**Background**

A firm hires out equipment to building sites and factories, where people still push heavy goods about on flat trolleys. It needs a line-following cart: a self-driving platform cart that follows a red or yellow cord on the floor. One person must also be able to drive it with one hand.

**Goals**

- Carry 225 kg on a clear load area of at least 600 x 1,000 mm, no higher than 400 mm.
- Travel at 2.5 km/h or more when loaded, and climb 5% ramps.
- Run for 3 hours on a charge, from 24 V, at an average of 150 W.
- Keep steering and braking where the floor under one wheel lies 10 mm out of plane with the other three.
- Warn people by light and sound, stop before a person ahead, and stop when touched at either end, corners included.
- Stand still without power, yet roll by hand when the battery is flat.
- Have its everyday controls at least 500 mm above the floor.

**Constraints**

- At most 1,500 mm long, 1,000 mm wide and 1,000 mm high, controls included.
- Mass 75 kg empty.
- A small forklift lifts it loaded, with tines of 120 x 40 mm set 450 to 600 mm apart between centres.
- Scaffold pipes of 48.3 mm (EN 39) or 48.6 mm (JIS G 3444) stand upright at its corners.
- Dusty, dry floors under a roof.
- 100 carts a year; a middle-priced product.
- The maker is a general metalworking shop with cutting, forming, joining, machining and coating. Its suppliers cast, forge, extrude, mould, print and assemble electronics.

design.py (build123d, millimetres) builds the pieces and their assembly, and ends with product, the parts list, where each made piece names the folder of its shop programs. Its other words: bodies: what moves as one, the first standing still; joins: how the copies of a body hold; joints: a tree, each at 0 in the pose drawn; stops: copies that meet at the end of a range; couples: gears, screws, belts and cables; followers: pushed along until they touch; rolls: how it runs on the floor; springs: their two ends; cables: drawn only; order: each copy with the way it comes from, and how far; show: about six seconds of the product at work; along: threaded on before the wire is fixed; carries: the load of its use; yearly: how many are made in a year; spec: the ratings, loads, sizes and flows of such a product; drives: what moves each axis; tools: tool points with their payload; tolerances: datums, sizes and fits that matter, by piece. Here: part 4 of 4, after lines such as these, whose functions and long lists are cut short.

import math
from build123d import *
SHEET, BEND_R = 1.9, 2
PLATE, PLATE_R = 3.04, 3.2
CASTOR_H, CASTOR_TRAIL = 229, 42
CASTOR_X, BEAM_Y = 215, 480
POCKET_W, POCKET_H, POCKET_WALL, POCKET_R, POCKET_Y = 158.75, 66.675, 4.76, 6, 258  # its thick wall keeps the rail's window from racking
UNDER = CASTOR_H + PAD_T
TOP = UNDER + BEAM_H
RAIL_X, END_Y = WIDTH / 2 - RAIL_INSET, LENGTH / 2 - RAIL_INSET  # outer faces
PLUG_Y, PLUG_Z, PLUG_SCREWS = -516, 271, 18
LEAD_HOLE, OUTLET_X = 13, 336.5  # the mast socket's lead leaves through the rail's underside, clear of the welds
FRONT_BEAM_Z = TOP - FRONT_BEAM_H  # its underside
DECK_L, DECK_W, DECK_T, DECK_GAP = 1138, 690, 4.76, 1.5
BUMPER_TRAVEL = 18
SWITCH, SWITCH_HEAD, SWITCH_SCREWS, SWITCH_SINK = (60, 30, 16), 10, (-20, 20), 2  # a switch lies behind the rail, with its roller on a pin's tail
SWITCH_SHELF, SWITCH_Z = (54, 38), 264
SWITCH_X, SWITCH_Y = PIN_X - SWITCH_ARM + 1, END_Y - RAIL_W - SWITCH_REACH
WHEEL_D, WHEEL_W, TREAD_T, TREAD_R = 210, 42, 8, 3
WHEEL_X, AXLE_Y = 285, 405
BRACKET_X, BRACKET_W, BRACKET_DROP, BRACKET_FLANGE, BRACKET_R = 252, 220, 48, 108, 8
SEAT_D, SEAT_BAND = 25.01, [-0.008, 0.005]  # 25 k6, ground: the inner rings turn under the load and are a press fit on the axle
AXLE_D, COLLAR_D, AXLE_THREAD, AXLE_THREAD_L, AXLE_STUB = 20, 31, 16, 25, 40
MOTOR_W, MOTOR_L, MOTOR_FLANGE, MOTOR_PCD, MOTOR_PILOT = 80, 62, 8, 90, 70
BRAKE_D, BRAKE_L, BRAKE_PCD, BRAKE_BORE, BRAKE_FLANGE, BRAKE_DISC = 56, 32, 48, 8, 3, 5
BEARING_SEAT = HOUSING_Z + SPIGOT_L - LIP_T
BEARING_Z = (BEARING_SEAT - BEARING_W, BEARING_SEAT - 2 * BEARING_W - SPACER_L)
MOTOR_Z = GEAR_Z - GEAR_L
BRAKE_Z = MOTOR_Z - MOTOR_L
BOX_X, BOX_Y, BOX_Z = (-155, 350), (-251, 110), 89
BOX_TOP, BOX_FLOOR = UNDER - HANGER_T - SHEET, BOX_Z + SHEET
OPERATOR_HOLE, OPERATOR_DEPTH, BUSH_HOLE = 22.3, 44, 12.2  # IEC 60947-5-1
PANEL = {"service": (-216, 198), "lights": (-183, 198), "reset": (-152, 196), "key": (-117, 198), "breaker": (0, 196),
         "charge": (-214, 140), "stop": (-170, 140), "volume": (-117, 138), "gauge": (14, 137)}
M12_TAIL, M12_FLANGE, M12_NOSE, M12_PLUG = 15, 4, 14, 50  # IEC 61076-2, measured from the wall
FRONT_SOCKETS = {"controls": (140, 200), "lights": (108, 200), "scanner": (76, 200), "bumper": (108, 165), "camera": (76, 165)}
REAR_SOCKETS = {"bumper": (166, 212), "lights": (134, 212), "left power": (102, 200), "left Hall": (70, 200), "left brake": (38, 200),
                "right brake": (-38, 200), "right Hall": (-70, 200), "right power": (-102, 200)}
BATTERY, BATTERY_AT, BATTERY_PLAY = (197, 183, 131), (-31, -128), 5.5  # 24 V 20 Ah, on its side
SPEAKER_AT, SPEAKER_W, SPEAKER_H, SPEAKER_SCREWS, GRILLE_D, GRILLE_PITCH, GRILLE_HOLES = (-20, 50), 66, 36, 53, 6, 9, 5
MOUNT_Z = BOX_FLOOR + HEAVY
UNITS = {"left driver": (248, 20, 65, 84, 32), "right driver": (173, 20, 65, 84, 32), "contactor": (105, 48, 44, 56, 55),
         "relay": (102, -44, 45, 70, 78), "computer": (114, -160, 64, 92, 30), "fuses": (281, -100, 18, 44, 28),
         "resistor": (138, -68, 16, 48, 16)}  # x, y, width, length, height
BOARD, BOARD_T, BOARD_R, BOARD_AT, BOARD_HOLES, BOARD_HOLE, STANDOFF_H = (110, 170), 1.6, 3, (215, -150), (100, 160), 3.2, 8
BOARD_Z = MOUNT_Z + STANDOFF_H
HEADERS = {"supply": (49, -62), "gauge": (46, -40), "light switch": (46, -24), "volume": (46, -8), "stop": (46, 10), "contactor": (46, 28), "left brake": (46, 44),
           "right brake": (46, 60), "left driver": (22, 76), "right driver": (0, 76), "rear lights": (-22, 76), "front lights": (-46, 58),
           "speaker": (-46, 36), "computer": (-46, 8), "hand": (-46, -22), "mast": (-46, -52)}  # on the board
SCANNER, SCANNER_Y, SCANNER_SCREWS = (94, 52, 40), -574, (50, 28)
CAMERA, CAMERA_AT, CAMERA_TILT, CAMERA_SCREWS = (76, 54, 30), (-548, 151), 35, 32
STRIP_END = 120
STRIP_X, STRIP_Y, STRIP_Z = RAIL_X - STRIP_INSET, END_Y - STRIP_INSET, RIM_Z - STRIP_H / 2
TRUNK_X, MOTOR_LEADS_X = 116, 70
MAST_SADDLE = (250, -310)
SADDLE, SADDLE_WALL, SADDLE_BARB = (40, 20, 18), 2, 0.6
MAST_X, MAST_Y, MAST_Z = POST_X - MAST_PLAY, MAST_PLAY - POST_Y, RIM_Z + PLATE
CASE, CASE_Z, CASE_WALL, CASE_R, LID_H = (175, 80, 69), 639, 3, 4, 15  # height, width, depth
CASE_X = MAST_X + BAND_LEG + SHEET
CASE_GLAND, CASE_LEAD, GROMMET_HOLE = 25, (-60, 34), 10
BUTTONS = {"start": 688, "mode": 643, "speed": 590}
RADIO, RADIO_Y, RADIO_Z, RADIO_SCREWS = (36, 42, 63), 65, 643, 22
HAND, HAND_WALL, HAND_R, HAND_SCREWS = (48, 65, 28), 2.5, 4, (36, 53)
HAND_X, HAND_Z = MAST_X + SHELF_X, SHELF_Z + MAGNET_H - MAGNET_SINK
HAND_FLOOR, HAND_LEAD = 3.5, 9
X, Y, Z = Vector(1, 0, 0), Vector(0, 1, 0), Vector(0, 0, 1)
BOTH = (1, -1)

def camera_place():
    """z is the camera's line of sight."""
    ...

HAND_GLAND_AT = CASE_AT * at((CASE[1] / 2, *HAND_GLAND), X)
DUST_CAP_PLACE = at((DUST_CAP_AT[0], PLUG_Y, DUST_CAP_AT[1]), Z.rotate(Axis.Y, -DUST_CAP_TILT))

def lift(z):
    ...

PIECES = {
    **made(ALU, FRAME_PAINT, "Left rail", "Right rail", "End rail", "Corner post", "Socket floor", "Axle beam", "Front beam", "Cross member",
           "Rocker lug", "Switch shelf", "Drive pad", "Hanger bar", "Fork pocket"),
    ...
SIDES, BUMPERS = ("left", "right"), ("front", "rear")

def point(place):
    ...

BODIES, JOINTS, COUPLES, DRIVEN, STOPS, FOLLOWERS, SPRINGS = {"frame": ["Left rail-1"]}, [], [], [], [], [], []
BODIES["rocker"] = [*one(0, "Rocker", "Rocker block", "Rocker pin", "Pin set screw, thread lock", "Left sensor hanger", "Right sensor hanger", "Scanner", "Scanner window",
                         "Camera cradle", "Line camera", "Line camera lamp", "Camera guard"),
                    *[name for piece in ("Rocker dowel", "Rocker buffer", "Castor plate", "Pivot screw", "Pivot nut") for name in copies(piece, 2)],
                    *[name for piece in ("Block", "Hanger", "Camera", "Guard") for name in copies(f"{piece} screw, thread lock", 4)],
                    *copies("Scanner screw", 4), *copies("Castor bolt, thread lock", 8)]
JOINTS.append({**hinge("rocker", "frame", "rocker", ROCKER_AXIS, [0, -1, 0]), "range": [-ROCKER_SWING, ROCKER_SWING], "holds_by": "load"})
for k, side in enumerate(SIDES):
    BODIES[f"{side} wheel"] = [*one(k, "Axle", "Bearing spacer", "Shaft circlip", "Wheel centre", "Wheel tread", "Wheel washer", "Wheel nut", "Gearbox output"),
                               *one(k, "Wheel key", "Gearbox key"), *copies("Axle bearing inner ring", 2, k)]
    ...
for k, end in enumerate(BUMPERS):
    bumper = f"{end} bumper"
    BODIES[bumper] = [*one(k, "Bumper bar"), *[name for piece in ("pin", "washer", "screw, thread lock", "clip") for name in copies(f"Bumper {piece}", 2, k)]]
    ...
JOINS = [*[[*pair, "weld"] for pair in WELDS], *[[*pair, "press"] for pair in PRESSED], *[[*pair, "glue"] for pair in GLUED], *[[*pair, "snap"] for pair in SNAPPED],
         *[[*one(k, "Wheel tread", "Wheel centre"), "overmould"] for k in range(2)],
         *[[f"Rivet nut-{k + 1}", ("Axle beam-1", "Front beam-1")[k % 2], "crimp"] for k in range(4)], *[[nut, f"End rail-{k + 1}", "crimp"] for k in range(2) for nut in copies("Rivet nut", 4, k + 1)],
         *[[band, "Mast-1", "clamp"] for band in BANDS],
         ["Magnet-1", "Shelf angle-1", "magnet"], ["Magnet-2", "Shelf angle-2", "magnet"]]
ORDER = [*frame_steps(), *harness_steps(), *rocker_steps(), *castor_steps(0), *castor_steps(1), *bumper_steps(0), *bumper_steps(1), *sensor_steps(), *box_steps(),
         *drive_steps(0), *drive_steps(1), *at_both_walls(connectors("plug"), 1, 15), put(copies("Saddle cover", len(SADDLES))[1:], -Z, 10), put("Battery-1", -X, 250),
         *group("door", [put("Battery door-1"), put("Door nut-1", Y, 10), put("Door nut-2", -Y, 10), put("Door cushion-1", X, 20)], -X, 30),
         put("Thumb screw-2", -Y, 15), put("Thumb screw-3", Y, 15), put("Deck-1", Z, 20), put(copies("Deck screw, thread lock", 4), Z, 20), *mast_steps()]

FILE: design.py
# ---------------------------------------------------------------- cables: each end is a list of corners, from its terminal outward

def cable(d, finish, *corners):
    """A cable through the corners, which are rounded to a little over three diameters."""
    corners = [Vector(*p) for p in corners]
    ways = [(b - a).normalized() for a, b in zip(corners, corners[1:])]
    through = [(corners[0], ways[0])]
    for corner, a, b in zip(corners[1:], ways, ways[1:]):
        back = max(3.2 * d * math.tan(math.radians(a.get_angle(b)) / 2), d)
        through += [(corner - a * back, a), (corner + b * back, b)]
    return drawn(d, finish, [*through, (corners[-1], ways[-1])])


def drawn(d, finish, through):
    return {"d": d, "finish": finish, "through": [["frame", [round(v, 2) for v in p], [round(v, 3) for v in way]] for p, way in through]}


def hanging(leaves, arrives, *points):
    """A free curve through the points."""
    points = [Vector(*p) for p in points]
    legs = [(b - a).normalized() for a, b in zip(points, points[1:])]
    return list(zip(points, [leaves, *[(a + b).normalized() for a, b in zip(legs, legs[1:])], arrives]))


def lead(d, finish, first, second):
    return cable(d, finish, *first, *second[::-1])


def header(name, level):
    x, y = (a + b for a, b in zip(BOARD_AT, HEADERS[name]))
    return [(x, y, BOARD_Z + BOARD_T), (x, y, level)]


def inlet(dy, level):
    """The board's screw terminal, which takes its wires from the side."""
    x, y, z = header("supply", level)[0]
    return [(x + 4.6, y + dy, z + 4), (x + 17, y + dy, z + 4), (x + 17, y + dy, level)]


def terminal(name, dx, dy, level):
    x, y, _, _, height = UNITS[name]
    return [(x + dx, y + dy, MOUNT_Z + height), (x + dx, y + dy, level)]


def device(name, dy=0, dz=0, free=14):
    y, z = PANEL[name]
    back = BOX_X[1] - {"lights": 30 + SHEET, "breaker": 30 + SHEET, "service": 26, "charge": 26, "gauge": 20}.get(name, OPERATOR_DEPTH)
    return [(back, y + dy, z + dz), (back - free, y + dy, z + dz)]


def battery_pole(dx, dz, free):
    x, y, z = BATTERY_AT[0] - BATTERY[0] / 2 + 35 + dx, BATTERY_AT[1] + BATTERY[1] / 2 + 28, BOX_FLOOR + BATTERY[2] - 30 + dz
    return [(x, y, z), (x, y + free, z)]


def plugged(end, name):
    """The plug of a lead that comes to the box."""
    x, z = (FRONT_SOCKETS, REAR_SOCKETS)[end][name]
    return [(x, BOX_Y[end] - BOTH[end] * y, z) for y in (M12_PLUG, M12_PLUG + 16)]


def wall(end, name, free, dz=0):
    """The back of its socket, inside the box."""
    x, z = (FRONT_SOCKETS, REAR_SOCKETS)[end][name]
    return [(x, BOX_Y[end] + BOTH[end] * y, z + dz) for y in (M12_TAIL, M12_TAIL + free)]


def trunk(end, lane, name):
    """Toward a plug of the box: over the rocker at the front, under the axle beam at the rear."""
    if end:
        return [(TRUNK_X + lane, y, LANE_Z) for y in (SWITCH_Y, POCKET_Y - 40)]
    return [(TRUNK_X + lane, 80 - BEAM_Y, FRONT_LANE_Z), (TRUNK_X + lane, 2 * lane + 110 - BEAM_Y, FRONT_SOCKETS[name][1])]


def motor_leads(k):
    s, side = BOTH[k], SIDES[k]
    middle, plug_y, plug_z = BRACKET_X + MOTOR_Z - MOTOR_L / 2, AXLE_Y - 20, WHEEL_D / 2 + MOTOR_W / 2 + 8
    saddle = {lane: [(s * (MOTOR_LEADS_X + lane), POCKET_Y + y, LANE_Z) for y in (26, -26)] for lane in (11, 0, -10)}
    plug = {dx: [(s * (middle + dx), plug_y, plug_z), (s * (middle + dx), plug_y - 25, plug_z)] for dx in (10, -12)}
    brake = [(s * (BRACKET_X + BRAKE_Z - BRAKE_L / 2 - 4), AXLE_Y, z) for z in (WHEEL_D / 2 + BRAKE_D / 2, WHEEL_D / 2 + BRAKE_D + 20)]
    return [lead(8, DARK_LEAD, [*plug[10], *saddle[11]], plugged(1, f"{side} power")), lead(5, GREY_LEAD, [*plug[-12], *saddle[0]], plugged(1, f"{side} Hall")),
            lead(4, DARK_LEAD, [*brake, *saddle[-10]], plugged(1, f"{side} brake"))]


def end_leads(k):
    """At one end of the cart: a lead with a plug for each bumper switch, in series in both channels, and the two light strips in parallel."""
    switch_y, strip_y = -BOTH[k] * SWITCH_Y, -BOTH[k] * STRIP_Y
    plug_x, plug_z = SWITCH_X + SWITCH_HEAD - SWITCH[0] - M12_PLUG, SWITCH_Z + SWITCH[2] / 2
    switches = [(x, switch_y, plug_z - 2.2) for x in (plug_x, TRUNK_X + 5)]
    strips = [(x, strip_y, STRIP_Z - 4) for x in (STRIP_END, TRUNK_X - 12)]
    rise = [] if k else [(TRUNK_X - 12, switch_y - 6, z) for z in (STRIP_Z - 4, FRONT_LANE_Z - 2)]
    return [cable(4, DARK_LEAD, *[(s * plug_x, switch_y, plug_z + 2.2) for s in BOTH]), lead(4, DARK_LEAD, [*switches, *trunk(k, 5, "bumper")], plugged(k, "bumper")),
            cable(4, DARK_LEAD, *[(s * STRIP_END, strip_y, STRIP_Z + 10.5) for s in BOTH]),
            lead(4, DARK_LEAD, [*strips, *rise, *trunk(k, -12, "lights")], plugged(k, "lights"))]


def mast_leads():
    gland_x, contacts = CASE_X + CASE_GLAND, CASE_X + CASE[2] - OPERATOR_DEPTH
    outlet, grip = Vector(HAND_X, MAST_Y + HAND[1] / 2, HAND_Z + HAND_LEAD + 3), HAND_GLAND_AT.position
    entry, radio_y = (CASE_X + CASE_LEAD[1], CASE_Z + CASE_LEAD[0]), MAST_Y + RADIO_Y - 4
    grey = drawn(8, GREY_LEAD, [*hanging(X, Z, (RAIL_X + 66, PLUG_Y, PLUG_Z), (472, -516, 287), (493, -520, 322), (497, -526, 356), (486, -535, 396),
                                         (457, -545, 434), (430, -560, 475), (gland_x, MAST_Y, 520)), ((gland_x, MAST_Y, BUTTONS["speed"] - 15), Z)])
    inner = [(RAIL_X - 9, PLUG_Y, PLUG_Z), (OUTLET_X, PLUG_Y, PLUG_Z), (OUTLET_X, PLUG_Y, 218), (OUTLET_X, MAST_SADDLE[1] - 40, 218),
             *[(MAST_SADDLE[0] + x, MAST_SADDLE[1], LANE_Z) for x in (45, -35)], (190, -365, 215), (FRONT_SOCKETS["controls"][0], -365, FRONT_SOCKETS["controls"][1])]
    # The controller's lead, 1 m long, hangs in a loop, which rises behind the mast to its gland
    swing = hanging(Y, -Y, outlet + Y * 5, (420, -500, 820), (422, -476, 788), (425, -446, 748), (425, -431, 708), (422, -427, 646), (405, -447, 581), (380, -481, 529),
                    (362, -498, 497), (345, -511, 469), (330, -522, 436), (315, -531, 414), (300, -540, 410), (292, -542, 430), (294, -532, 490), (304, -516, 560),
                    (338, -492, 632), (385, -478, 666), (410, -484, 672), grip + Y * 26)
    loop = drawn(4, DARK_LEAD, [(outlet - Y * (HAND[1] / 2 - 11), Y), *swing, (grip - Y * 12, -Y), ((contacts, MAST_Y + 10, BUTTONS["start"] - 14), -Y)])
    cord = drawn(1.2, GREY_LEAD, hanging(-Z, -Plane(DUST_CAP_PLACE).z_dir, (RAIL_X + 32, PLUG_Y, PLUG_Z - 9), (401, PLUG_Y, 254), point(DUST_CAP_PLACE * lift(4)), point(DUST_CAP_PLACE * lift(-5))))
    chain = [cable(2.5, finish, (contacts, y, low + 8), (contacts - 12, y, low + 8), (contacts - 12, y, high - 8), (contacts, y, high - 8))
             for low, high in ((BUTTONS["speed"], BUTTONS["mode"]), (BUTTONS["mode"], BUTTONS["start"])) for y, finish in ((MAST_Y + 5, RED_LEAD), (MAST_Y - 5, DARK_LEAD))]
    return [grey, lead(5, GREY_LEAD, inner, plugged(0, "controls")), loop, cord, *chain,
            cable(4, DARK_LEAD, (entry[0], radio_y, RADIO_Z - RADIO[0] / 2 - 26), (entry[0], radio_y, entry[1]), (entry[0], MAST_Y + 10, entry[1]))]


def sensor_leads():
    """They leave the rocker near its axis, and their bends take up its swing."""
    camera = [point(camera_place() * lift(-back)) for back in (CAMERA[2] / 2, CAMERA[2] / 2 + 45)]
    scanner = [(15, y, CASTOR_H - PLATE - SCANNER[2] / 2) for y in (SCANNER_Y + SCANNER[1] / 2, -400)]
    leads = [lead(5, DARK_LEAD, [*camera, (0, -400, 175)], plugged(0, "camera")), lead(5, DARK_LEAD, scanner, plugged(0, "scanner"))]
    return [{**one_lead, "through": [["rocker" if p[1] < -410 else body, p, way] for body, p, way in one_lead["through"]]} for one_lead in leads]


DARK_LEAD, GREY_LEAD, RED_LEAD = "black rubber", "#77797a rubber", "red rubber"
LANE_Z, FRONT_LANE_Z = UNDER - SADDLE[2] / 2, FRONT_BEAM_Z - SADDLE[2] / 2 - 3
SPEAKER_LEAD = [(*SPEAKER_AT, BOX_FLOOR + SPEAKER_H), (*SPEAKER_AT, 165), (130, -20, 200)]

# Rails
#   Battery, 24 V, 30 A: 6 mm2 through the 30 A breaker and the contactor to the two drivers, each set to draw 14 A at most; the minus runs from the battery to both drivers.
#   Control, 24 V, 3 A: 1.5 mm2 from the 7.5 A fuse through the key switch to the board's 4 A fuse. It feeds the safety relay, vision computer, scanner, gauge and light strips.
#   Precharge, 24 V, 1.2 A: from the key switch's second contact through 22 ohm to the drivers, which are charged before the contactor closes.
#   Charge, 29.2 V, 8 A: 1.5 mm2 from the socket through the 10 A fuse and the breaker to the battery.
#   Safe, 24 V, 0.9 A: the control rail behind the safety relay's contacts. It feeds the contactor's coil and both brakes, which the board switches at their minus;
#   a 33 V clamp on the board lets them drop in 20 ms.
#   Logic, 5 V, 1 A: the board's step-down converter, for its controller and amplifier, the joystick, mast switches and radio. The computer feeds the camera.
# Drives
#   Each motor: a three-core lead of 1.5 mm2 (10 A, 20 A peak) and a Hall lead to its driver; each driver: speed, direction and pulses to the board, and
#   safe torque off and Hall signals to the safety relay; each brake: its coil to the board, its release switch to the safety relay.
# Stops
#   The stop button, the front bumper and the rear bumper each have a two-channel input of the safety relay.
#   A stop takes the drivers' torque off, drops the contactor and closes the brakes; the reset button re-arms the relay, if the contactor's mirror contact has closed.
#   Ahead, at up to 0.82 m/s, the loaded cart stands in 0.26 m. The relay allows that speed only while the scanner reports its field of 0.6 m clear and its health good,
#   and the computer stops the cart too when something hides the cord. Neither is safety-rated: only the bumpers and the stop button are.
#   In reverse, and with the field muted for docking, the relay's speed monitor allows each wheel 0.1 m/s, and 0.06 m/s between the two:
#   no point of a bar then moves faster than 0.11 m/s along the cart or across it.
#   A switch is set to open after 4 mm of its pin, 4.8 mm at the bar's corner, and the cart stands in 9 mm more: 14 of the bumper's 18 mm.
#   While a bumper is pressed, the relay allows that creep only away from it, and only as long as the start button is held.
#   Driven by hand, the cart runs only while the joystick's out-of-centre contact closes a loop to the relay, so a stick let go or a torn lead stops it.
#   On the board a broken signal core reads as the stick's middle, and a broken supply core as a voltage outside 0.5 to 4.5 V.
#   The charger's pilot contact and a released brake bar all driving. With both release knobs lifted and pulled to the rear, a cart without power rolls freely.
# Plugs, from pin 1 on
#   Power: U, V, W, screen. Hall: +5 V, A, ground, B, C. Brake: coil plus, switch, coil minus, switch. Lights: +24 V, red, green, blue.
#   Bumper: channel 1 out and back, channel 2 out and back. Scanner: +24 V, ground, field, health, two for data, two to choose the field.
#   Camera: two data pairs, then +5 V on two pins and ground on two.
#   Controls: +5 V, ground, start, mode, speed, radio, two for the stick, two for the start contact and two for the out-of-centre contact.
#   On the board each pin-out has a JST series and pole count of its own. XH: panel switches 2, stop 3, drivers 4, computer 5, mast 6.
#   VH: brakes 2, contactor 3, lights 4. PH: speaker 2, gauge 3, joystick 4.
# Others
#   Camera, the scanner's data and the service socket: to the vision computer, which has a serial and audio lead to the board.
#   Speaker, lights, panel switches, mast and joystick: to the board.
#   The mode switch carries a resistor for each position, so that one core tells them apart; the resistors are left out
#   The mast comes off with its knob and its plug. A bumper switch comes off with its plug and two screws, once the deck is lifted.
#   The control box comes off with its eight screws, once the plugs are drawn from its walls.
#   A lead of several cores is drawn as one cable, and the small plugs inside the boxes are left out
CABLES = [
    lead(5, RED_LEAD, battery_pole(8, 3, 18), device("breaker", 0, 8, 44)),
    lead(5, RED_LEAD, device("breaker", 0, -8, 25), terminal("contactor", 12, -18, 194)),
    lead(5, RED_LEAD, terminal("contactor", 12, 18, 176), terminal("left driver", -22, 36, 162)),
    lead(5, RED_LEAD, terminal("contactor", 12, 4, 170), terminal("right driver", -22, 24, 168)),
    lead(5, DARK_LEAD, battery_pole(-8, -3, 30), terminal("right driver", -22, -30, 184)),
    lead(5, DARK_LEAD, terminal("right driver", 22, -30, 148), terminal("left driver", -14, -30, 148)),
    lead(5, RED_LEAD, device("breaker", -5, 0, 37), terminal("fuses", 4, 15, 168)),
    lead(3, RED_LEAD, terminal("fuses", 0, 0, 206), device("key", 5, 8, 14)),
    lead(3, RED_LEAD, device("key", -5, -8), inlet(-2.5, 170)),
    lead(3, DARK_LEAD, terminal("left driver", 20, -36, 156), [*inlet(2.5, 160), (272, -170, 160)]),
    lead(3, RED_LEAD, device("charge", 0, 4, 10), terminal("fuses", 0, -15, 144)),
    lead(3, DARK_LEAD, device("charge", 0, -4, 34), [*terminal("left driver", 29, -22, 148), (294, -50, 130)]),
    lead(3, RED_LEAD, device("key", 5, -8, 82), terminal("resistor", 0, -16, 198)),
    lead(3, RED_LEAD, terminal("resistor", 0, 16, 172), terminal("contactor", 18, 11, 172)),
    lead(4, DARK_LEAD, device("stop", 0, 0, 28), [*terminal("relay", 15, -20, 214), (200, -160, 186)]),
    lead(3, DARK_LEAD, device("reset"), terminal("relay", 15, -10, 212)),
    lead(3, GREY_LEAD, device("charge", 5, 0, 18), [*terminal("relay", 15, -30, 192), (240, -200, 172)]),
    lead(4, DARK_LEAD, header("stop", 150), [*terminal("relay", 15, 0, 196), (150, -55, 186)]),
    lead(3, GREY_LEAD, terminal("contactor", -10, -6, 190), terminal("relay", 0, 28, 190)),
    lead(4, GREY_LEAD, terminal("left driver", -24, -12, 192), terminal("relay", 15, 10, 192)),
    lead(4, GREY_LEAD, terminal("right driver", -24, -12, 192), terminal("relay", 15, 20, 192)),
    lead(3, DARK_LEAD, header("contactor", 140), terminal("contactor", -10, -18, 168)),
    *[lead(4, GREY_LEAD, header(f"{side} driver", 146), terminal(f"{side} driver", 6, -36, 146)) for side in SIDES],
    lead(5, GREY_LEAD, header("computer", 148), terminal("computer", 10, 26, 148)),
    lead(4, GREY_LEAD, device("service", free=30), terminal("computer", 14, -30, 182)),
    lead(3, DARK_LEAD, device("gauge", free=34), header("gauge", 184)),
    lead(3, DARK_LEAD, device("lights"), header("light switch", 174)),
    lead(3, DARK_LEAD, device("volume"), header("volume", 124)),
    lead(3, DARK_LEAD, SPEAKER_LEAD, header("speaker", 188)),
    lead(4, GREY_LEAD, wall(0, "controls", 12), header("mast", 200)),
    lead(3, DARK_LEAD, wall(0, "controls", 12, -5), header("hand", 165)),
    lead(3, GREY_LEAD, wall(0, "controls", 12, 5), terminal("relay", 5, -30, 204)),
    lead(4, DARK_LEAD, wall(0, "lights", 36), header("front lights", 194)),
    lead(4, DARK_LEAD, wall(0, "scanner", 13, -3), terminal("computer", -22, 26, 197)),
    lead(4, DARK_LEAD, wall(0, "scanner", 13, 3), terminal("relay", -15, -30, 203)),
    lead(4, DARK_LEAD, wall(0, "bumper", 13), terminal("relay", -5, -30, 195)),
    lead(5, DARK_LEAD, wall(0, "camera", 13), terminal("computer", -22, -30, 165)),
    lead(4, DARK_LEAD, wall(1, "bumper", 30), terminal("relay", 15, 30, 188)),
    lead(4, DARK_LEAD, wall(1, "lights", 10), header("rear lights", 228)),
    lead(8, DARK_LEAD, wall(1, "left power", 28), terminal("left driver", 20, 32, 200)),
    lead(8, DARK_LEAD, wall(1, "right power", 56), terminal("right driver", 20, 32, 180)),
    lead(5, GREY_LEAD, wall(1, "left Hall", 40), terminal("left driver", 4, 24, 204)),
    lead(5, GREY_LEAD, wall(1, "right Hall", 16), terminal("right driver", 4, 24, 172)),
    lead(3, DARK_LEAD, wall(1, "left brake", 57, 3), header("left brake", 222)),
    lead(3, DARK_LEAD, wall(1, "right brake", 12, 3), header("right brake", 216)),
    lead(3, GREY_LEAD, wall(1, "left brake", 30, -3), terminal("relay", -15, 28, 192)),
    lead(3, GREY_LEAD, wall(1, "right brake", 10, -3), terminal("relay", -15, 16, 228)),
    *motor_leads(0), *motor_leads(1), *end_leads(0), *end_leads(1), *sensor_leads(), *mast_leads(),
]

product = {
    "name": "Line-following cart AGV",
    "yearly": 100,
    "pieces": PIECES,
    "bodies": BODIES,
    "joins": JOINS,
    "joints": JOINTS,
    "stops": STOPS,
    "couples": COUPLES,
    "followers": FOLLOWERS,
    "springs": SPRINGS,
    "drives": DRIVEN,
    "rolls": {"along": [0, -1, 0], "wheels": [[f"{side} {joint}", f"{tread}-{k + 1}"] for joint, tread in (("wheel", "Wheel tread"), ("castor wheel", "Castor tread")) for k, side in enumerate(SIDES)]},
    "tools": [{"on": "Deck-1", "at": [0, 0, TOP + DECK_T], "payload_kg": 225}],
    "carries": [{"on": ["Deck-1"], "newtons": 2200}],
    "tolerances": {"Axle": {"datums": [[COLLAR_D / 2 - 1, 0, BEARING_SEAT], [SEAT_D / 2, 0, BEARING_Z[0]]],
                            "features": [{"at": [SEAT_D / 2, 0, BEARING_Z[0]], "size": SEAT_BAND}]}},
    "cables": CABLES,
    "order": ORDER,
    "show": [{"move": {"roll": -120}, "seconds": 1.4}, {"move": {"left swivel": 180, "right swivel": -180}, "seconds": 0.8}, {"light": True, "seconds": 0.3},
             {"move": {"roll": 700}, "seconds": 2.2}, {"move": {"roll": 750}, "seconds": 0.7}, {"move": {"front bumper": BUMPER_TRAVEL}, "seconds": 0.4},
             {"move": {"front bumper": 0}, "seconds": 0.4}],
    "spec": {"grams": 75000, "volts": 24, "watts": 150, "run_hours": 3},
}
